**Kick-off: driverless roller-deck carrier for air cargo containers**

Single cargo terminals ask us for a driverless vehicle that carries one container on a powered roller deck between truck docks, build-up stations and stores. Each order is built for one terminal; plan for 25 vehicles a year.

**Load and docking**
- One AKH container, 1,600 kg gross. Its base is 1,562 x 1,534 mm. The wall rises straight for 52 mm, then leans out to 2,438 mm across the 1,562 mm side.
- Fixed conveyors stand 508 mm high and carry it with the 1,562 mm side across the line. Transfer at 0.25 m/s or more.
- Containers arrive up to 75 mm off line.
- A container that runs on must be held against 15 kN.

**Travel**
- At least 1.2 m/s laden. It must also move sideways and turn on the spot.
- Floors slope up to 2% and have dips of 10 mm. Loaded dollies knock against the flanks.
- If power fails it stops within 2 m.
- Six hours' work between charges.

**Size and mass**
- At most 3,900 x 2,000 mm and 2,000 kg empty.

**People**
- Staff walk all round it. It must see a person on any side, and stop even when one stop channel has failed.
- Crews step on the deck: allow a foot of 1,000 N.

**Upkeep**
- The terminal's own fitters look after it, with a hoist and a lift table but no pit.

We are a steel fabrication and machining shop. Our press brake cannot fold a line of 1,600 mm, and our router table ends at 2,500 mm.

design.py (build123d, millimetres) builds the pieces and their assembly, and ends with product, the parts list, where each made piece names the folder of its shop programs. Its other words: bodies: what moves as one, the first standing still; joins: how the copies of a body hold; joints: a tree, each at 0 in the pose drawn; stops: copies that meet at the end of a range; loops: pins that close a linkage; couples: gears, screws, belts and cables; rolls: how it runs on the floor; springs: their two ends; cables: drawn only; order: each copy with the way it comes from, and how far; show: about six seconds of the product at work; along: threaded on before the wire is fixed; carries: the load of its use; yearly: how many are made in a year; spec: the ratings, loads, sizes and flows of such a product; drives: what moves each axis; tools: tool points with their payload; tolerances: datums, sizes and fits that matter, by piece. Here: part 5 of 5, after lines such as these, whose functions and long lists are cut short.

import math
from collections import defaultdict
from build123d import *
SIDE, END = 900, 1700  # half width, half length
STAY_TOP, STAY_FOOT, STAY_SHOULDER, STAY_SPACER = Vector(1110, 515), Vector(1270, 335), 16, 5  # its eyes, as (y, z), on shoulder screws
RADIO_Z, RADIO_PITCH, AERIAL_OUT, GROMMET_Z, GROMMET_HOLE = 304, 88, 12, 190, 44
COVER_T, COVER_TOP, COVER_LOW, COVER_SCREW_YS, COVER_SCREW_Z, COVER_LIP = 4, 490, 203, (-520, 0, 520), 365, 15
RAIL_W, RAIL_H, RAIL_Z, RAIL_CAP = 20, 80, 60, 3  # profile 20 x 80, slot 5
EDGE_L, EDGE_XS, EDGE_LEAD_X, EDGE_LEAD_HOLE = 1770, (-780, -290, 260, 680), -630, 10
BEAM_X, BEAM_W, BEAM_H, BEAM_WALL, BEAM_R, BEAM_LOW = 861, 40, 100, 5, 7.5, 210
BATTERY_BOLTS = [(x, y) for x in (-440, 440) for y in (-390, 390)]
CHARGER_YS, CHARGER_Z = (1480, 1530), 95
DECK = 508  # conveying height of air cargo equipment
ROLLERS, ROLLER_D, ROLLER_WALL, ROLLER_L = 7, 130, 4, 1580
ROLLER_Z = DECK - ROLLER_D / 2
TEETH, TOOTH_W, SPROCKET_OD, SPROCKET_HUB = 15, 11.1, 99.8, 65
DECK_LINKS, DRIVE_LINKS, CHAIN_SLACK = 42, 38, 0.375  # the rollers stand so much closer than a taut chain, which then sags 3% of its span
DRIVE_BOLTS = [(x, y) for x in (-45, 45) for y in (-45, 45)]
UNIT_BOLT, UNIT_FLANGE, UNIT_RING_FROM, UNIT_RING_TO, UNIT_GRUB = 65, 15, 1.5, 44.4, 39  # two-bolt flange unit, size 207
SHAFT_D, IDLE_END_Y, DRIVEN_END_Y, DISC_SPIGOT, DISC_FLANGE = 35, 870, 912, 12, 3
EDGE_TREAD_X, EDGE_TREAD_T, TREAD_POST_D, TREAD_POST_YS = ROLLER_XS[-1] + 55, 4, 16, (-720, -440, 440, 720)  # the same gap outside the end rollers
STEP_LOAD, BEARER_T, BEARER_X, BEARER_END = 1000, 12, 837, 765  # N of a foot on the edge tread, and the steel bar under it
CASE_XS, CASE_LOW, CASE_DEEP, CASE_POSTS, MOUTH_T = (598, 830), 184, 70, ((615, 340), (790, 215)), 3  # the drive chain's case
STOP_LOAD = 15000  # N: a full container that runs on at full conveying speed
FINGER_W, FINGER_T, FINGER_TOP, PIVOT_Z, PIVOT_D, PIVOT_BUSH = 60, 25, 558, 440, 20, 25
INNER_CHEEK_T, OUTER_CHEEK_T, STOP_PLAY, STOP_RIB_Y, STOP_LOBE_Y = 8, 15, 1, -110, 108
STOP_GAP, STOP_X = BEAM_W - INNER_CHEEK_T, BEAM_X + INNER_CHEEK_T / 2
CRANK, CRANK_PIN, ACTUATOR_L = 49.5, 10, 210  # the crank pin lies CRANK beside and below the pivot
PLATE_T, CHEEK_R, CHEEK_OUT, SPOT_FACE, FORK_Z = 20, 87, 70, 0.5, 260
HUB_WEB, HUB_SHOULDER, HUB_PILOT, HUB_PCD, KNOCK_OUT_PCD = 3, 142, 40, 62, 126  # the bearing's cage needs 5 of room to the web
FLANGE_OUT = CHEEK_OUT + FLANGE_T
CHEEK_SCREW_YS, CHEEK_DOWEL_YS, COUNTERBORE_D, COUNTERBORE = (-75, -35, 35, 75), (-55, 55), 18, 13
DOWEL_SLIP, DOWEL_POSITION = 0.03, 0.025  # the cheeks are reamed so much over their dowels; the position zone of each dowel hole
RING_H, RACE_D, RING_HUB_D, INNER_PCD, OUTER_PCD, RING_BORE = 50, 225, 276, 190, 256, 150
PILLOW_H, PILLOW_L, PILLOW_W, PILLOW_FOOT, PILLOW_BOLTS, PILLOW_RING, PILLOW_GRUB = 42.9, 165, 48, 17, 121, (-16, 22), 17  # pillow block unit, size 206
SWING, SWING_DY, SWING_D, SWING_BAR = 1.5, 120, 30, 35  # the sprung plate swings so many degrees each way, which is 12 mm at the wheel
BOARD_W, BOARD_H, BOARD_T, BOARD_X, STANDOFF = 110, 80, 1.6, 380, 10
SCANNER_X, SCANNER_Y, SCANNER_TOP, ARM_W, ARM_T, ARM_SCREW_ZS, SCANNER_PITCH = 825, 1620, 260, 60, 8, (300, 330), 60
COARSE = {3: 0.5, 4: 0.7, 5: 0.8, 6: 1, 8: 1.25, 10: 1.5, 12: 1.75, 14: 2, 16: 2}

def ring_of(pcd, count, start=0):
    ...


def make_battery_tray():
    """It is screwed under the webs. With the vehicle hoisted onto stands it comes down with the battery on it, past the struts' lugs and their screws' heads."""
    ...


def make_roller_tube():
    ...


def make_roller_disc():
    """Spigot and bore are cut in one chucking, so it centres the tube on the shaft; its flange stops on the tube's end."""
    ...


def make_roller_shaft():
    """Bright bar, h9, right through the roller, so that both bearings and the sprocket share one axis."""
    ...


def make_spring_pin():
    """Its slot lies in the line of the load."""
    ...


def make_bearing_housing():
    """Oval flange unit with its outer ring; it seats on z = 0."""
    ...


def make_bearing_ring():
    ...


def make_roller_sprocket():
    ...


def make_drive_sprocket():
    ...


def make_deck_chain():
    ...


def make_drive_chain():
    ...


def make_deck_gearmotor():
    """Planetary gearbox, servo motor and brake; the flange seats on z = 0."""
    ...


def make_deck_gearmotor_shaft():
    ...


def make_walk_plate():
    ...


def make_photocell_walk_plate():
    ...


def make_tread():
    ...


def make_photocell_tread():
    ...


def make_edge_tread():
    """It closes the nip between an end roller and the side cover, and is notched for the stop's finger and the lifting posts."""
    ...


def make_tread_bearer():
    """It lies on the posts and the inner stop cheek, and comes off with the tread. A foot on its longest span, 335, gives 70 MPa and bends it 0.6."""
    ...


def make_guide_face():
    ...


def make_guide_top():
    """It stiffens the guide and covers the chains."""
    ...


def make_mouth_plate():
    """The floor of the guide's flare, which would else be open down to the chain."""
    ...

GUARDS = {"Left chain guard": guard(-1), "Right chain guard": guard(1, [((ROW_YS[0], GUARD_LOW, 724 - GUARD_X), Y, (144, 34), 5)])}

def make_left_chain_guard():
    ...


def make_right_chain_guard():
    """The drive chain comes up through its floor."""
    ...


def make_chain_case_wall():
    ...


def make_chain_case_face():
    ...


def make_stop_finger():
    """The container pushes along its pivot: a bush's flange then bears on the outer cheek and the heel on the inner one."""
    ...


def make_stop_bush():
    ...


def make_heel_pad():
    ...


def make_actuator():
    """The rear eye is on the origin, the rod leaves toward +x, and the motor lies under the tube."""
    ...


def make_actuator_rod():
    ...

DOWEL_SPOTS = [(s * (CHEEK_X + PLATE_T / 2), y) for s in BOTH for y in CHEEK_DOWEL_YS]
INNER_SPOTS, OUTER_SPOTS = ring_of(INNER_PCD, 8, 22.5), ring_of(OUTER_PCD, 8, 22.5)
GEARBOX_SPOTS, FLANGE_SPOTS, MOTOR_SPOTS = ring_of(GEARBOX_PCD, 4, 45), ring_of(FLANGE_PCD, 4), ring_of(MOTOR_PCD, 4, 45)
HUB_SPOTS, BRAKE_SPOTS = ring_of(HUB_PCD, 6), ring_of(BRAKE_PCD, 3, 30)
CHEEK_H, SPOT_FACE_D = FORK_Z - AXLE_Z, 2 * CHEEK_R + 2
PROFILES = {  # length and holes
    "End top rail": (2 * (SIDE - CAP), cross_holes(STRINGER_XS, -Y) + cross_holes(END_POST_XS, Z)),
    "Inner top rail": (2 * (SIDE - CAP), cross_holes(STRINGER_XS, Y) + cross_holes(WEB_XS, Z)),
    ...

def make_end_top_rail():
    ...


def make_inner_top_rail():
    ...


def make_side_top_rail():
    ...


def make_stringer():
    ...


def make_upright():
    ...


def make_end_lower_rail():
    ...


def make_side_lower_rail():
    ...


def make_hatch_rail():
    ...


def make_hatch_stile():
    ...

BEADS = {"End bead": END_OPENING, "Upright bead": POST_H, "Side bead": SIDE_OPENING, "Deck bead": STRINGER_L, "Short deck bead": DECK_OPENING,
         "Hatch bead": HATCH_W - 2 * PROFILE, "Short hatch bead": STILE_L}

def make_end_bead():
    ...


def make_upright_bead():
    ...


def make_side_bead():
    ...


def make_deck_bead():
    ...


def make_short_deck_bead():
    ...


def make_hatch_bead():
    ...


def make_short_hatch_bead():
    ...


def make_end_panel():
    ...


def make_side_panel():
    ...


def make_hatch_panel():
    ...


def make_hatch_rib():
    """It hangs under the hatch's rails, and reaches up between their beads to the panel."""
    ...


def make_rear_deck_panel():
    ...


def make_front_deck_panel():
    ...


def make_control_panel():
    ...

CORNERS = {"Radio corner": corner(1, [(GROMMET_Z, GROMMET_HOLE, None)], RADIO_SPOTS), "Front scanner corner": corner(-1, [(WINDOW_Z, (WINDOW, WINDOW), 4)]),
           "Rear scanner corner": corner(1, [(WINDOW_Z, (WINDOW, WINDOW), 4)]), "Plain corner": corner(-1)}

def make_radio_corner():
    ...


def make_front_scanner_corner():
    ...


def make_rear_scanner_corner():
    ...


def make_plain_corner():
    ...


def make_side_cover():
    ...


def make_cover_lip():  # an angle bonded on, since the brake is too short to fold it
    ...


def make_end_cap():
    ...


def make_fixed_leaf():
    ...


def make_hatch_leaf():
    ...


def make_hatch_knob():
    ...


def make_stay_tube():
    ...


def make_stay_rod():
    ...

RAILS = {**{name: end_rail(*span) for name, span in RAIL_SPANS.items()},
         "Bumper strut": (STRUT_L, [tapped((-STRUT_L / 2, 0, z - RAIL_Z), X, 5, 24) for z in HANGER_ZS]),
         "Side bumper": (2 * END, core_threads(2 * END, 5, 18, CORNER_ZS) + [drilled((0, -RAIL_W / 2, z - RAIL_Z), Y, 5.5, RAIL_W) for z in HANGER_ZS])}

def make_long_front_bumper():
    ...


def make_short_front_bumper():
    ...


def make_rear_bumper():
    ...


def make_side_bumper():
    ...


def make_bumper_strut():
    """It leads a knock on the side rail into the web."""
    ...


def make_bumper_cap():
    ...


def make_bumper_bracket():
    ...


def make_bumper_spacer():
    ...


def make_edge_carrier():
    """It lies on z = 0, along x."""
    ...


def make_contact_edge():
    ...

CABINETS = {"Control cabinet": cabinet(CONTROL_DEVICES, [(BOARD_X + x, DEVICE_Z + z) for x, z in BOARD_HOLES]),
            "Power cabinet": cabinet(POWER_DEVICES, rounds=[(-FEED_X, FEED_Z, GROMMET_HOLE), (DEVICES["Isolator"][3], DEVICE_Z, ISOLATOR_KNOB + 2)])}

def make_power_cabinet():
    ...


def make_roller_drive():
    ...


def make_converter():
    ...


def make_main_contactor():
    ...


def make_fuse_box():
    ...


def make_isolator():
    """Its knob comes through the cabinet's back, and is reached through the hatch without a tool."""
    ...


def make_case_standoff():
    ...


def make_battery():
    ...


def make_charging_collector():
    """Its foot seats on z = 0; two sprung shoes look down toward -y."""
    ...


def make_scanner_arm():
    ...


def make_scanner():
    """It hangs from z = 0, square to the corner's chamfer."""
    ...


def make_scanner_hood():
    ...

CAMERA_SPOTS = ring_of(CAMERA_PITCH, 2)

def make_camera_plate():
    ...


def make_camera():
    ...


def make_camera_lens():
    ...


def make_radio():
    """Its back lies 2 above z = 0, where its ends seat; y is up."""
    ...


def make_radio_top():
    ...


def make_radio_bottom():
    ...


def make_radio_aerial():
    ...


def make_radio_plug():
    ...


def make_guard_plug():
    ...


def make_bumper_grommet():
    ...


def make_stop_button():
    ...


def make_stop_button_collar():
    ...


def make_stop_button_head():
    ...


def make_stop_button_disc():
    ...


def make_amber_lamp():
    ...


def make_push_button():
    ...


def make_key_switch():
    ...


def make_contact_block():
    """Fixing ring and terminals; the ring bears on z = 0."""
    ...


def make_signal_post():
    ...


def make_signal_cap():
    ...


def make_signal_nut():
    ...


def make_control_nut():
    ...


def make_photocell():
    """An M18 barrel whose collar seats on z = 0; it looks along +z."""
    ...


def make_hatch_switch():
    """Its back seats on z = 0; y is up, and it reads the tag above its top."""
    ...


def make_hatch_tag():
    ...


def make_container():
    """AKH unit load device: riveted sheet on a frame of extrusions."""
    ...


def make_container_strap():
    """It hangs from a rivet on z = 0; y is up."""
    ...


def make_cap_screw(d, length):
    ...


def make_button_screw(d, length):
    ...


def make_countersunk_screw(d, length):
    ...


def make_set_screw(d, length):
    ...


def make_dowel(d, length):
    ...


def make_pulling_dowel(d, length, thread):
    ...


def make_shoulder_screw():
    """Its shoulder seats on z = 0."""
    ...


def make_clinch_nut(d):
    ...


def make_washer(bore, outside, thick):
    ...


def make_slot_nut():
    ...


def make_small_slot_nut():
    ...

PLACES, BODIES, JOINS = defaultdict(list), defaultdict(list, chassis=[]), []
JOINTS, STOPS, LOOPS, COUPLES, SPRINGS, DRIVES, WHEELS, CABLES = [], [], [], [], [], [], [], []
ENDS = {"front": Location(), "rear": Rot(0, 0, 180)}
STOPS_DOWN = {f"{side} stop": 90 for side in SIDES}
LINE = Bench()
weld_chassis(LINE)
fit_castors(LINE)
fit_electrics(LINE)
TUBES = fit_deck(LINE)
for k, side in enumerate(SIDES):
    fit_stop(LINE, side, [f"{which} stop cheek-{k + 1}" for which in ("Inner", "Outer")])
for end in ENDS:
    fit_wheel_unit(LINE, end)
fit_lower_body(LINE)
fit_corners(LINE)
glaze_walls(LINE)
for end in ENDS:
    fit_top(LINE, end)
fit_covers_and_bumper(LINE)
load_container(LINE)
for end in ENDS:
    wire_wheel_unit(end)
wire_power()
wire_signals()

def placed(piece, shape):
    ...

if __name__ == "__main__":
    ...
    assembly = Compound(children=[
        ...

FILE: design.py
        *placed("Hatch switch", make_hatch_switch()),  # Hatch switch
        *placed("Power cabinet", make_power_cabinet()),  # Power cabinet
        *placed("Roller drive", make_roller_drive()),  # Roller drive
        *placed("Converter", make_converter()),  # Converter
        *placed("Fuse box", make_fuse_box()),  # Fuse box
        *placed("Isolator", make_isolator()),  # Isolator
        *placed("Main contactor", make_main_contactor()),  # Main contactor
        *placed("Battery tray", make_battery_tray()),  # Battery tray
        *placed("Battery", make_battery()),  # Battery
        *placed("Cap screw M8x16", make_cap_screw(8, 16)),  # Cap screw M8x16
        *placed("Charging collector", make_charging_collector()),  # Charging collector
        *placed("Deck gearmotor", make_deck_gearmotor()),  # Deck gearmotor
        *placed("Deck gearmotor shaft", make_deck_gearmotor_shaft()),  # Deck gearmotor shaft
        *placed("Washer M10", make_washer(10.5, 20, 2)),  # Washer M10
        *placed("Drive sprocket", make_drive_sprocket()),  # Drive sprocket
        *placed("Set screw M8x12", make_set_screw(8, 12)),  # Set screw M8x12
        *placed("Left chain guard", make_left_chain_guard()),  # Left chain guard
        *placed("Button screw M6x12", make_button_screw(6, 12)),  # Button screw M6x12
        *placed("Right chain guard", make_right_chain_guard()),  # Right chain guard
        *placed("Roller tube", make_roller_tube()),  # Roller tube
        *placed("Roller shaft", make_roller_shaft()),  # Roller shaft
        *placed("Roller disc", make_roller_disc()),  # Roller disc
        *placed("Bearing housing", make_bearing_housing()),  # Bearing housing
        *placed("Bearing ring", make_bearing_ring()),  # Bearing ring
        *placed("Spring pin", make_spring_pin()),  # Spring pin
        *placed("Roller sprocket", make_roller_sprocket()),  # Roller sprocket
        *placed("Cap screw M14x30", make_cap_screw(14, 30)),  # Cap screw M14x30
        *placed("Drive chain", make_drive_chain()),  # Drive chain
        *placed("Deck chain", make_deck_chain()),  # Deck chain
        *placed("Guard plug", make_guard_plug()),  # Guard plug
        *placed("Case standoff", make_case_standoff()),  # Case standoff
        *placed("Chain case face", make_chain_case_face()),  # Chain case face
        *placed("Chain case wall", make_chain_case_wall()),  # Chain case wall
        *placed("Photocell walk plate", make_photocell_walk_plate()),  # Photocell walk plate
        *placed("Photocell tread", make_photocell_tread()),  # Photocell tread
        *placed("Button screw M8x16", make_button_screw(8, 16)),  # Button screw M8x16
        *placed("Button screw M4x8", make_button_screw(4, 8)),  # Button screw M4x8
        *placed("Walk plate", make_walk_plate()),  # Walk plate
        *placed("Tread", make_tread()),  # Tread
        *placed("Photocell", make_photocell()),  # Photocell
        *placed("Guide face", make_guide_face()),  # Guide face
        *placed("Guide top", make_guide_top()),  # Guide top
        *placed("Mouth plate", make_mouth_plate()),  # Mouth plate
        *placed("Countersunk screw M8x20", make_countersunk_screw(8, 20)),  # Countersunk screw M8x20
        *placed("Stop finger", make_stop_finger()),  # Stop finger
        *placed("Stop bush", make_stop_bush()),  # Stop bush
        *placed("Heel pad", make_heel_pad()),  # Heel pad
        *placed("Actuator", make_actuator()),  # Actuator
        *placed("Actuator rod", make_actuator_rod()),  # Actuator rod
        *placed("Dowel 10x30", make_dowel(10, 30)),  # Dowel 10x30
        *placed("Pivot pin", make_pulling_dowel(PIVOT_D, 55, 10)),  # Pivot pin
        *placed("Anchor pin", make_pulling_dowel(CRANK_PIN, 55, 6)),  # Anchor pin
        *placed("Tread bearer", make_tread_bearer()),  # Tread bearer
        *placed("Button screw M6x25", make_button_screw(6, 25)),  # Button screw M6x25
        *placed("Edge tread", make_edge_tread()),  # Edge tread
        *placed("Side lower rail", make_side_lower_rail()),  # Side lower rail
        *placed("Slot nut", make_slot_nut()),  # Slot nut
        *placed("End cap", make_end_cap()),  # End cap
        *placed("Upright", make_upright()),  # Upright
        *placed("Cap screw M8x50", make_cap_screw(8, 50)),  # Cap screw M8x50
        *placed("Side bead", make_side_bead()),  # Side bead
        *placed("Upright bead", make_upright_bead()),  # Upright bead
        *placed("Side panel", make_side_panel()),  # Side panel
        *placed("Cap screw M6x20", make_cap_screw(6, 20)),  # Cap screw M6x20
        *placed("Scanner arm", make_scanner_arm()),  # Scanner arm
        *placed("Scanner", make_scanner()),  # Scanner
        *placed("Scanner hood", make_scanner_hood()),  # Scanner hood
        *placed("Cap screw M5x16", make_cap_screw(5, 16)),  # Cap screw M5x16
        *placed("End lower rail", make_end_lower_rail()),  # End lower rail
        *placed("End bead", make_end_bead()),  # End bead
        *placed("End panel", make_end_panel()),  # End panel
        *placed("Camera plate", make_camera_plate()),  # Camera plate
        *placed("Camera", make_camera()),  # Camera
        *placed("Camera lens", make_camera_lens()),  # Camera lens
        *placed("Radio corner", make_radio_corner()),  # Radio corner
        *placed("Clinch nut M4", make_clinch_nut(4)),  # Clinch nut M4
        *placed("Clinch nut M6", make_clinch_nut(6)),  # Clinch nut M6
        *placed("Radio", make_radio()),  # Radio
        *placed("Radio top", make_radio_top()),  # Radio top
        *placed("Radio bottom", make_radio_bottom()),  # Radio bottom
        *placed("Radio aerial", make_radio_aerial()),  # Radio aerial
        *placed("Radio plug", make_radio_plug()),  # Radio plug
        *placed("Cap screw M4x8", make_cap_screw(4, 8)),  # Cap screw M4x8
        *placed("Front scanner corner", make_front_scanner_corner()),  # Front scanner corner
        *placed("Rear scanner corner", make_rear_scanner_corner()),  # Rear scanner corner
        *placed("Plain corner", make_plain_corner()),  # Plain corner
        *placed("Inner top rail", make_inner_top_rail()),  # Inner top rail
        *placed("Side top rail", make_side_top_rail()),  # Side top rail
        *placed("Stringer", make_stringer()),  # Stringer
        *placed("Short deck bead", make_short_deck_bead()),  # Short deck bead
        *placed("Deck bead", make_deck_bead()),  # Deck bead
        *placed("Control panel", make_control_panel()),  # Control panel
        *placed("Front deck panel", make_front_deck_panel()),  # Front deck panel
        *placed("End top rail", make_end_top_rail()),  # End top rail
        *placed("Key switch", make_key_switch()),  # Key switch
        *placed("Control nut", make_control_nut()),  # Control nut
        *placed("Push button", make_push_button()),  # Push button
        *placed("Stop button", make_stop_button()),  # Stop button
        *placed("Stop button collar", make_stop_button_collar()),  # Stop button collar

        *placed("Stop button head", make_stop_button_head()),  # Stop button head
        *placed("Stop button disc", make_stop_button_disc()),  # Stop button disc
        *placed("Contact block", make_contact_block()),  # Contact block
        *placed("Amber lamp", make_amber_lamp()),  # Amber lamp
        *placed("Signal post", make_signal_post()),  # Signal post
        *placed("Signal cap", make_signal_cap()),  # Signal cap
        *placed("Signal nut", make_signal_nut()),  # Signal nut
        *placed("Hatch rail", make_hatch_rail()),  # Hatch rail
        *placed("Hatch stile", make_hatch_stile()),  # Hatch stile
        *placed("Hatch bead", make_hatch_bead()),  # Hatch bead
        *placed("Short hatch bead", make_short_hatch_bead()),  # Short hatch bead
        *placed("Hatch panel", make_hatch_panel()),  # Hatch panel
        *placed("Hatch knob", make_hatch_knob()),  # Hatch knob
        *placed("Button screw M6x16", make_button_screw(6, 16)),  # Button screw M6x16
        *placed("Hatch rib", make_hatch_rib()),  # Hatch rib
        *placed("Cap screw M6x25", make_cap_screw(6, 25)),  # Cap screw M6x25
        *placed("Hatch tag", make_hatch_tag()),  # Hatch tag
        *placed("Cap screw M6x35", make_cap_screw(6, 35)),  # Cap screw M6x35
        *placed("Gas spring tube", make_stay_tube()),  # Gas spring tube
        *placed("Gas spring rod", make_stay_rod()),  # Gas spring rod
        *placed("Stay spacer", make_washer(8.2, 14, STAY_SPACER)),  # Stay spacer
        *placed("Shoulder screw", make_shoulder_screw()),  # Shoulder screw
        *placed("Fixed leaf", make_fixed_leaf()),  # Fixed leaf
        *placed("Hatch leaf", make_hatch_leaf()),  # Hatch leaf
        *placed("Countersunk screw M6x16", make_countersunk_screw(6, 16)),  # Countersunk screw M6x16
        *placed("Rear deck panel", make_rear_deck_panel()),  # Rear deck panel
        *placed("Side cover", make_side_cover()),  # Side cover
        *placed("Cover lip", make_cover_lip()),  # Cover lip
        *placed("Bumper spacer", make_bumper_spacer()),  # Bumper spacer
        *placed("Bumper strut", make_bumper_strut()),  # Bumper strut
        *placed("Side bumper", make_side_bumper()),  # Side bumper
        *placed("Small slot nut", make_small_slot_nut()),  # Small slot nut
        *placed("Button screw M5x50", make_button_screw(5, 50)),  # Button screw M5x50
        *placed("Cap screw M5x35", make_cap_screw(5, 35)),  # Cap screw M5x35
        *placed("Bumper bracket", make_bumper_bracket()),  # Bumper bracket
        *placed("Edge carrier", make_edge_carrier()),  # Edge carrier
        *placed("Contact edge", make_contact_edge()),  # Contact edge
        *placed("Long front bumper", make_long_front_bumper()),  # Long front bumper
        *placed("Bumper grommet", make_bumper_grommet()),  # Bumper grommet
        *placed("Button screw M5x25", make_button_screw(5, 25)),  # Button screw M5x25
        *placed("Bumper cap", make_bumper_cap()),  # Bumper cap
        *placed("Short front bumper", make_short_front_bumper()),  # Short front bumper
        *placed("Button screw M5x35", make_button_screw(5, 35)),  # Button screw M5x35
        *placed("Rear bumper", make_rear_bumper()),  # Rear bumper
        *placed("Container", make_container()),  # Container
        *placed("Container strap", make_container_strap()),  # Container strap
    ])


def made(material, finish, *names, **more):
    return {name: {"folder": name.lower().replace(" ", "_"), "material": material, "finish": finish, **more} for name in names}


def bought(sold_as, material, parts, but=None, **more):
    """parts: {piece: (finish, grams, threads)} of one bought unit; but: those of another material."""
    return {name: {"bought": sold_as, "material": (but or {}).get(name, material), "finish": finish, "grams": grams, **({"threads": threads[0]} if threads else {}), **more} for name, (finish, grams, *threads) in parts.items()}


def threads(d, points, z0, z1, male=False, pitch=None):
    return [{"male": male, "d": d, "pitch": pitch or COARSE[d], "from": [x, y, z0], "to": [x, y, z1]} for x, y in points]


def radial_thread(d, r0, r1, z):
    return [{"male": False, "d": d, "pitch": COARSE[d], "from": [r1, 0, z], "to": [r0, 0, z]}]


def coupling(s, male):
    return [{"male": male, "d": 6, "pitch": 0.5, "from": [0, s * 36, AERIAL_OUT], "to": [0, s * (33.5 if male else 33), AERIAL_OUT]}]


RED, PRIMER, SILVER, SATIN, BLACK, ZINC, STEEL = "#c8202a paint", "#a9adb2 paint", "#d9dce2 anodised aluminium", "#c3c7ce anodised aluminium", "black plastic", "zinc steel", "bright steel"
MILD, STRUCTURAL, EXTRUDED, SHEET = "mild steel S235", "structural steel S355", "aluminium 6063-T6", "aluminium 5052-H32"
TYRE, EDGE = "antistatic press-on polyurethane tyre 250 x 90 on a 200 steel band, 93 Shore A, 1700 kg", "safety contact edge 24 x 28 x 1770 on its carrier, 8k2"
AXIS = [(0, 0)]
M22 = threads(22, AXIS, -1, -14, True, 1.5)
STANDARDS = {"Cap screw": "ISO4762", "Button screw": "ISO7380", "Countersunk screw": "ISO10642", "Set screw": "ISO4026", "Dowel": "ISO2338", "Washer": "ISO7089", "Clinch nut": "CLINCH",
             "Lock nut": "ISO7040", "Tapping screw": "TAPPING"}

product = {
    "name": "Driverless roller-deck carrier for air cargo containers",
    "yearly": 25,
    "pieces": {
        **made(STRUCTURAL, RED, "Web", "Idle frame", "Drive frame", "Side beam", "Inner stop cheek", "Outer stop cheek", "Stop rib", "Stop finger", "Bumper bracket", "Lifting post"),
        **made(MILD, RED, "Frame end", "Bridge bar", "Bridge seat", "Strut lug", "Tread post", "Castor pad", "Gusset", "Cleat", "Rail tab", "Cabinet lug", "Cover lug", "Stay lug",
               "Guide face", "Guide top", "Mouth plate", "Scanner arm", "Battery tray"),
        **made(MILD, "#34363a paint", "Hanger", "Rail hanger", "Middle hanger", "Toe tie"),
        **made(STRUCTURAL, ZINC, "Fork plate", "Fork cheek", "Sprung plate", "Swing axle"),
        **made(STRUCTURAL, PRIMER, "Roller shaft"),
        **made(MILD, PRIMER, "Roller tube", "Roller disc"),
        **made(MILD, ZINC, "Walk plate", "Photocell walk plate", "Tread bearer", "Steering cam"),
        **made("steel C45", "blackened steel", "Wheel hub", "Brake spindle", "Guide post"),
        **made("case-hardening steel 16MnCr5", STEEL, "Pinion"),
        **made("phosphor bronze", "bronze", "Stop bush", "Heel pad"),
        **made("spring steel", "blackened steel", "Spring"),
        **made("steel DC01", "#b4b8bc paint", *CABINETS, "Cabinet end", "Cabinet lid", *GUARDS, "Chain case face", "Chain case wall"),
        **made("stainless steel 304", "stainless steel", "Spindle shim", "Loop tray", "Loop wall"),
        **made("acetal (POM)", BLACK, "Cable drum", "Drum ring"),
        **made("PETG", BLACK, "Ribbon holder"),
        **made("rubber EPDM", "black rubber", "Cable clamp", "Ribbon clamp"),
        **made(EXTRUDED, SILVER, *PROFILES, *BEADS, *RAILS, "Cover lip", "Duct", "Bumper spacer"),
        **made(SHEET, SATIN, "End panel", "Side panel", "Rear deck panel", "Front deck panel", "Control panel", *CORNERS, "Side cover", "Camera plate", "Tread", "Photocell tread", "Edge tread", "Hatch rib"),
        **made(SHEET, "#8d9198 anodised aluminium", "Hatch panel"),
        **made("FR4", "green", "Stop board"),
        # Screws are class 8.8, or 12.9 in the wheel units and the deck's drive. All are set with medium threadlocker, which isn't listed as a join
        **{name: {"bought": f"{STANDARDS[kind]} {size}", "finish": STEEL if kind == "Dowel" else "blackened steel" if size == "M8x50" else ZINC} for name in PLACES for kind, _, size in [name.rpartition(" ")] if kind in STANDARDS},
        **bought("slewing ring, sealed four-point ball bearing, 150 x 294 x 50, with centring spigots and 96 outer teeth of module 3", "alloy steel 42CrMo4",
                 {"Slewing inner ring": ("blackened steel", 7400, threads(10, INNER_SPOTS, 0, 20)), "Slewing gear ring": ("blackened steel", 7400, threads(10, OUTER_SPOTS, RING_H, RING_H - 20))}),
        **bought(TYRE, "TPU", {"Tyre": ("#3a3a3c plastic", 1550)}),
        **bought(TYRE, "steel", {"Tyre band": ("steel", 2270)}),
        **bought("taper roller bearing 32922, 110 x 150 x 25", "bearing steel 100Cr6", {"Bearing cup": (STEEL, 380), "Bearing cone": (STEEL, 850)}),
        **bought("radial shaft seal 120 x 150 x 12", "rubber NBR", {"Shaft seal": ("black rubber", 110)}),
        **bought("radial shaft seal 14 x 30 x 7", "rubber NBR", {"Brake seal": ("black rubber", 7)}),
        **bought("planetary wheel hub reducer 26:1, 260 N m, with through input shaft", "alloy steel 42CrMo4",
                 {"Reducer housing": ("grey paint", 5600, threads(8, MOTOR_SPOTS, FLANGE_OUT, CHEEK_OUT)), "Reducer carrier": (STEEL, 1500, threads(8, HUB_SPOTS, HUB_WEB, HUB_WEB + 22)), "Reducer sun": (STEEL, 380)}),
        **bought("servo motor 48 V 1.5 kW 38 A, 3000 rpm, 4.8 N m, flange 110, with safety encoder", "aluminium", {"Traction motor": ("black paint", 5200), "Traction rotor": (STEEL, 1700)}, {"Traction rotor": "steel"}),
        **bought("spring-applied brake 8 N m, 24 V 25 W, bore 14, 103 x 43, with latching hand release and its monitoring switch of two positively opened contacts", "steel",
                 {"Brake": (ZINC, 1900), "Release switch": ("yellow plastic", 20), "Brake disc": ("dark grey", 200)}, {"Release switch": "PBT-GF30"}),
        **bought("servo gear motor 48 V 400 W 11 A, planetary gearbox 40:1, multi-turn absolute safety encoder", "steel",
                 {"Steering gearbox": ("aluminium", 2300), "Steering motor": ("black paint", 1040), "Steering rotor": (STEEL, 360), "Steering shaft": (STEEL, 650, threads(6, AXIS, 52.5, 34.5))},
                 {"Steering gearbox": "aluminium", "Steering motor": "aluminium"}),
        **bought("inductive proximity switch M12 x 1, 24 V, 4 mm", "brass", {"Limit switch": ("nickel", 30, threads(12, AXIS, 0, PLATE_T + 18, True, 1))}),
        **bought("large washer 6.6 x 28 x 2", "steel", {"Pinion washer": (ZINC, 9)}),
        **bought("large washer ISO 7093 M12", "steel", {"Post washer": (ZINC, 22)}),
        **bought("heavy welded twin-wheel swivel castor, top plate 175 x 140, two wheels 160 x 40 of polyurethane on cast iron, 1000 kg", "steel",
                 {"Castor plate": (ZINC, 2700), "Castor fork": (ZINC, 2100), "Castor wheel": ("#2b2b2d plastic", 2400)}, {"Castor wheel": "cast iron"}),
        **bought("hardened dowel pin with M10 pulling thread, ISO 8735, 20 m6 x 55", "bearing steel 100Cr6", {"Pivot pin": (STEEL, 123)}),
        **bought("hardened dowel pin with M6 pulling thread, ISO 8735, 10 m6 x 55", "bearing steel 100Cr6", {"Anchor pin": (STEEL, 31)}),
        **bought("gas spring with eyes 8/18, stroke 150, length 385, 350 N, damped", "mild steel S235", {"Gas spring tube": ("black paint", 133), "Gas spring rod": ("chrome", 95)}, {"Gas spring rod": "steel C35"}),
        **bought("spacer ring 8.2 x 14 x 5", "PA6", {"Stay spacer": (BLACK, 0.6)}),
        **bought("shoulder screw 8 x 16, M6, ISO 7379, 12.9", "alloy steel 42CrMo4", {"Shoulder screw": ("blackened steel", 14, threads(6, AXIS, 0, -11, True))}),
        **bought("two-bolt flange housing with sealed 35 mm insert ball bearing and set screw, 25.7 kN", "cast iron",
                 {"Bearing housing": ("green paint", 1000), "Bearing ring": (STEEL, 250, radial_thread(8, SHAFT_D / 2, 25, UNIT_GRUB))}, {"Bearing ring": "bearing steel 100Cr6"}),
        **bought("pillow block with sealed self-aligning 30 mm insert ball bearing and set screw, UCP 206, 19.5 kN", "cast iron",
                 {"Pillow block": ("green paint", 1100), "Pillow ring": (STEEL, 200, radial_thread(6, SWING_D / 2, 20, PILLOW_GRUB))}, {"Pillow ring": "bearing steel 100Cr6"}),
        **bought("double simplex sprocket 12B-1, 15 teeth, finished to 35 H7 with a 10 mm cross hole", "steel C45", {"Roller sprocket": ("steel", 1250)}),
        **bought("hardened chain wheel for 12B chain, 15 teeth, finished to 30 H7 with key 8 and an M8 set screw", "steel C45", {"Drive sprocket": ("steel", 950, radial_thread(8, 18.3, SPROCKET_HUB / 2, -20))}),
        **bought("slotted spring pin ISO 8752 10 x 60, heavy duty, 70.16 kN", "spring steel", {"Spring pin": ("blackened steel", 22)}),
        **bought(f"roller chain 12B-1, simplex, {DECK_LINKS} pitches", "steel", {"Deck chain": ("grey steel", 930)}),
        **bought(f"roller chain 12B-1, simplex, {DRIVE_LINKS} pitches", "steel", {"Drive chain": ("grey steel", 840)}),
        **bought("servo gear motor 48 V 750 W 20 A, planetary gearbox 70:1, with brake and encoder", "steel",
                 {"Deck gearmotor": ("dark grey paint", 13000, threads(10, DRIVE_BOLTS, 0, -24)), "Deck gearmotor shaft": (STEEL, 2200)}),
        **bought("electric linear actuator 24 V 3 A, 500 N, 60 mm/s, stroke 100, self-locking, with end switches", "aluminium", {"Actuator": ("aluminium", 950), "Actuator rod": (STEEL, 250)}, {"Actuator rod": "stainless steel 304"}),
        **bought("lithium iron phosphate battery 48 V 300 Ah in a steel case, with fuse, charge relay, management board, protection and thermistors", "steel",
                 {"Battery": ("dark grey paint", 200000, threads(12, BATTERY_BOLTS, 0, 24))}),
        **bought("two-pole charging collector 60 V 100 A", "PA6-GF30", {"Charging collector": (BLACK, 1500, threads(8, ring_of(CHARGER_YS[1] - CHARGER_YS[0], 2), 0, 16))}),
        **bought("dual servo drive 48 V, 100 A and 30 A peak, two-channel safe torque off, safe brake output and brake test, two safe inputs, safe speed and position", "aluminium", {"Servo drive": ("black paint", 2200)}),
        **bought("fanless navigation computer 24 V 40 W", "aluminium", {"Navigation computer": ("aluminium", 2300)}),
        **bought("safety controller 24 V 5 W, two channels, with safe fieldbus", "PC", {"Safety controller": ("yellow plastic", 600)}),
        **bought("fieldbus input and output module 24 V, with four safe inputs and two separately fed 5 A motor bridges", "PC", {"IO module": ("grey plastic", 450)}),
        **bought("servo drive 48 V 50 A peak, two-channel safe torque off, safe brake output", "aluminium", {"Roller drive": ("black paint", 900)}),
        **bought("DC converter 48 V to 24 V 20 A", "aluminium", {"Converter": ("aluminium", 1300)}),
        **bought("contactor 48 V 200 A with precharge and mirror contact, coil 24 V 7 W", "PA6-GF30", {"Main contactor": (BLACK, 750)}),
        **bought("fuse box 58 V with minus bar: main fuse 160 A, branch fuses 80, 80, 30 and 15 A", "PA6-GF30", {"Fuse box": ("grey plastic", 900)}),
        **bought("electronic circuit protector 24 V, five channels of 1 to 10 A", "PC", {"Circuit protector": ("grey plastic", 170)}),
        **bought("battery isolator switch 48 V 250 A", "PA6-GF30", {"Isolator": ("red plastic", 450)}),
        **bought("hexagon standoff M3 x 10, male and female", "brass", {"Standoff": ("brass", 2, threads(3, AXIS, 0, -5, True) + threads(3, AXIS, STANDOFF, STANDOFF - 7))}),
        **bought("hexagon standoff M6 x 70, male and female", "steel", {"Case standoff": (ZINC, 47, threads(6, AXIS, 0, -10, True) + threads(6, AXIS, CASE_DEEP, CASE_DEEP - 12))}),
        **bought("safety laser scanner 270 degrees, 24 V 8 W", "aluminium", {"Scanner": ("yellow paint", 1000, threads(5, ring_of(SCANNER_PITCH, 2), 0, -10)), "Scanner hood": (BLACK, 200)}, {"Scanner hood": "PC"}),
        **bought("floor-reading guidance camera with blue lighting, 24 V 6 W", "PC-ABS", {"Camera": (BLACK, 170, threads(5, CAMERA_SPOTS, 0, -10)), "Camera lens": ("#1596b4 plastic", 30)}),
        **bought("wireless network client 24 V 3 W with rod aerial", "PC-ABS", {"Radio": ("aluminium", 180), "Radio top": (BLACK, 20, coupling(1, False)), "Radio bottom": (BLACK, 20, coupling(-1, False)),
                  "Radio aerial": (BLACK, 20, coupling(1, True)), "Radio plug": ("#5fae92 plastic", 15, coupling(-1, True))}, {"Radio": "aluminium"}),
        **bought("diffuse photocell M18 x 1, 24 V", "brass", {"Photocell": ("nickel", 50, threads(18, AXIS, 0, -40, True, 1))}),
        **bought("coded safety switch 24 V, two channels, reach 12 mm", "PBT-GF30", {"Hatch switch": ("yellow plastic", 60)}),
        **bought("coded tag 26 x 6 for a safety switch", "PBT-GF30", {"Hatch tag": ("yellow plastic", 5)}),
        **bought("emergency stop button 22 mm, 38 mm head, pull release, with yellow disc", "PA6",
                 {"Stop button": (BLACK, 14, M22), "Stop button collar": ("yellow plastic", 4), "Stop button head": ("#e0343c plastic", 16), "Stop button disc": ("yellow plastic", 4)}),
        **bought("amber LED lamp 22 mm, 24 V 1 W", "PC", {"Amber lamp": ("#f08a1c plastic", 22, M22)}),
        **bought("panel push button 22 mm", "PA6", {"Push button": (BLACK, 14, M22)}),
        **bought("panel key switch 22 mm", "PA6", {"Key switch": (BLACK, 45, M22)}),
        **bought("fixing ring with two break contacts for a 22 mm stop button", "PA6", {"Contact block": ("grey plastic", 32, threads(22, AXIS, 0, -13, pitch=1.5))}),
        **bought("LED signal post M12, 24 V 1 W", "PC", {"Signal post": ("white plastic", 14, threads(12, AXIS, 0, -14, True, 1) + threads(12, AXIS, 30, 36, True, 1)),
                                                         "Signal cap": ("dark grey plastic", 6, threads(12, AXIS, 30, 38, pitch=1))}),
        **bought("fixing nut M22 x 1.5", "PA6", {"Control nut": (BLACK, 2, threads(22, AXIS, 0, 6, pitch=1.5))}),
        **bought("thin nut M12 x 1", "brass", {"Signal nut": ("nickel", 5, threads(12, AXIS, 0, 6, pitch=1))}),
        **bought("rubber grommet for a 44 mm hole in 3 mm sheet", "rubber EPDM", {"Grommet": ("black rubber", 8)}),
        **bought("rubber grommet for a 25 mm hole in 2 mm sheet", "rubber EPDM", {"Duct grommet": ("black rubber", 2)}),
        **bought("rubber grommet for a 50 mm hole in 15 mm plate", "rubber EPDM", {"Web grommet": ("black rubber", 15)}),
        **bought("rubber grommet for a 50 mm hole in 10 mm plate", "rubber EPDM", {"Gusset grommet": ("black rubber", 12)}),
        **bought("split grommet with strain relief for six cables, for a 44 mm hole in 3 mm sheet", "rubber EPDM", {"Cable entry": ("black rubber", 14)}),
        **bought("rubber cable sleeve for a 10 mm hole, 20 long", "rubber EPDM", {"Bumper grommet": ("black rubber", 1)}),
        **bought("sealing sleeve gland with tie for a cable bundle, for a 44 mm hole in 3 mm sheet, IP54", "rubber EPDM", {"Cabinet gland": ("black rubber", 14)}),
        **bought("sealing grommet for a 6 mm cable, for a 16 mm hole in 3 mm sheet, IP67", "rubber EPDM", {"Floor gland": ("black rubber", 4)}),
        **bought("blind grommet for an 18 mm hole in 2 mm sheet", "rubber EPDM", {"Guard plug": ("black rubber", 2)}),
        **bought("self-adhesive EPDM sponge tape, 5 thick, laid as a frame", "foam", {"Lid seal": ("black rubber", 35)}),
        **bought(EDGE, "rubber EPDM", {"Contact edge": ("#3c3e44 rubber", 750)}),
        **bought(EDGE, "aluminium", {"Edge carrier": (SILVER, 600, threads(5, [(x, 0) for x in EDGE_XS], 0, 6.5))}),
        **bought("end cap for profile 40 x 40", "PA6-GF30", {"End cap": (BLACK, 7)}),
        **bought("end cap for profile 20 x 80", "PA6-GF30", {"Bumper cap": (BLACK, 6)}),
        **bought("die-cast hinge for profile 40, 48 x 70", "aluminium A380", {"Fixed leaf": ("black paint", 30), "Hatch leaf": ("black paint", 23)}),
        **bought("flanged knob 37 x 40 for profile 40", "PA6-GF30", {"Hatch knob": (BLACK, 55)}),
        **bought("T-slot nut for profile, slot 8, M6, steel", "mild steel", {"Slot nut": (ZINC, 13, threads(6, AXIS, 1.2, -6.4))}),
        **bought("T-slot nut for profile, slot 5, M5, steel", "mild steel", {"Small slot nut": (ZINC, 2, threads(5, AXIS, 0.8, -3.7))}),
        **bought("air cargo container AKH", "aluminium", {"Container": ("#b9bcc2 aluminium", 82000), "Container strap": ("grey fabric", 40)}, {"Container strap": "fabric"}, prop=True),
    },
    # The dowels are pressed into the fork plate and slip into the cheeks, so that any cheek goes on any plate.
    "tolerances": {"Fork plate": {"features": [{"at": [x, y, PLATE_T / 2], "size": "H7", "position": DOWEL_POSITION} for x, y in DOWEL_SPOTS]},
                   "Fork cheek": {"features": [{"at": [y, CHEEK_H - 8, PLATE_T / 2], "size": "H7", "position": DOWEL_POSITION} for y in CHEEK_DOWEL_YS]}},
    "bodies": BODIES,
    "joins": JOINS,
    "joints": JOINTS,
    "stops": STOPS,
    "loops": LOOPS,
    "couples": COUPLES,
    "springs": SPRINGS,
    "drives": DRIVES,
    "rolls": {"along": [0, -1, 0], "wheels": WHEELS},
    "tools": [{"on": f"Roller shaft-{ROLLERS // 2 + 1}", "at": [0, 0, ROLLER_Z], "payload_kg": 1600}],
    "carries": [{"on": TUBES[1:-1], "newtons": 15700}],
    # Supply rails; every cable but the battery's single cores has both poles
    #   48 V, 300 Ah, 110 A, 210 A for seconds: battery, isolator and 160 A fuse on 35 mm2; minus goes to the fuse box's bar.
    #   48 V switched: from the main fuse through the contactor to three branches: 80 A on 16 mm2 to each servo drive (the front one by the right duct), 30 A on 4 mm2 to the roller drive.
    #   24 V, 20 A: the converter, on a 15 A branch ahead of the contactor; by the left duct to the circuit protector, which feeds the safety controller with its sensors (2 A),
    #     the computer (3 A), the IO module's logic and lamps (2 A), the three drives' logic and brakes (5 A, from drive to drive) and the stop board (8 A).
    #   Charge, 55 V, 100 A: collector to the battery's front socket, dead until the battery closes its charge relay on the fieldbus's command.
    # Loads
    #   Traction motors (38 A, 76 peak), their encoders and brakes, steering motors (11 A, 22 peak) with their encoders, limit switches: that end's servo drive, by the coil in the loop tray.
    #   A brake's cable has six cores: two for the coil, and four from its release switch's two contacts to that servo drive's safe inputs.
    #   Deck gearmotor (20 A, 40 peak) with its brake and encoder: roller drive, one hybrid cable by the right duct.
    #   Stop actuators (3 A): the IO module's bridges, which only the stop board feeds. Their end switches: its safe inputs, lamps, key switches and buttons: its plain ones.
    #   Cameras and radio: navigation computer, which commands the drives and the battery over the fieldbus in the left duct.
    # Safety
    #   Stop buttons, contact edges, hatch switches and three scanners, which between them see all four sides: safety controller, in two channels.
    #   Its two outputs each hold one force-guided relay of the stop board. Each relay feeds one torque-off channel of all three drives, in a screened cable of its own
    #     (A by the left duct, B by the right), and the controller reads both back; either channel takes the torque off and closes every brake.
    #   Both relays in series feed the contactor's coil and the stop actuators. Their break contacts and the contactor's mirror contact must be closed before a restart.
    #   Over the safe fieldbus the controller has each wheel's speed and steering angle, by which it picks the scanners' fields, and the stops' end switches: no travel with a stop down.
    #   It has both brakes' release switches in the same way, and drops both relays while a lever is off its rest or a core is broken.
    #     At each restart, before any travel, each traction motor pulls against its closed brake with 6 N m, and the wheel must not turn.
    "cables": CABLES,
    "order": LINE.steps,
    "show": [
        {"move": {"roll": 700}, "seconds": 1.5},
        {"move": {f"{end} steering": 90 for end in ENDS}, "seconds": 1},
        {"move": {f"{end} steering": -45 for end in ENDS}, "seconds": 1},
        {"move": {**{f"{end} steering": 0 for end in ENDS}, **STOPS_DOWN}, "seconds": 1},
        {"move": {"deck": -540, "load": -1.5 * math.pi * ROLLER_D}, "seconds": 1.5},
        {"move": {"deck": 0, "load": 0}, "seconds": 1.5},
        {"move": {name: 0 for name in STOPS_DOWN}, "seconds": 0.8},
    ],
    "spec": {"grams": 1600000, "volts": 48, "size": [2 * SIDE, 2 * (END + RAIL_W + 28), None],
             "loads": [{"on": "Stop finger-1", "newtons": STOP_LOAD, "way": [1, 0, 0], "at": [STOP_X - FINGER_T / 2, 0, (DECK + FINGER_TOP) / 2]},
                       {"on": "Edge tread-1", "newtons": STEP_LOAD, "way": [0, 0, -1], "at": [BEAM_X, (STOP_LOBE_Y + TREAD_POST_YS[2]) / 2, COVER_TOP]}]},
}
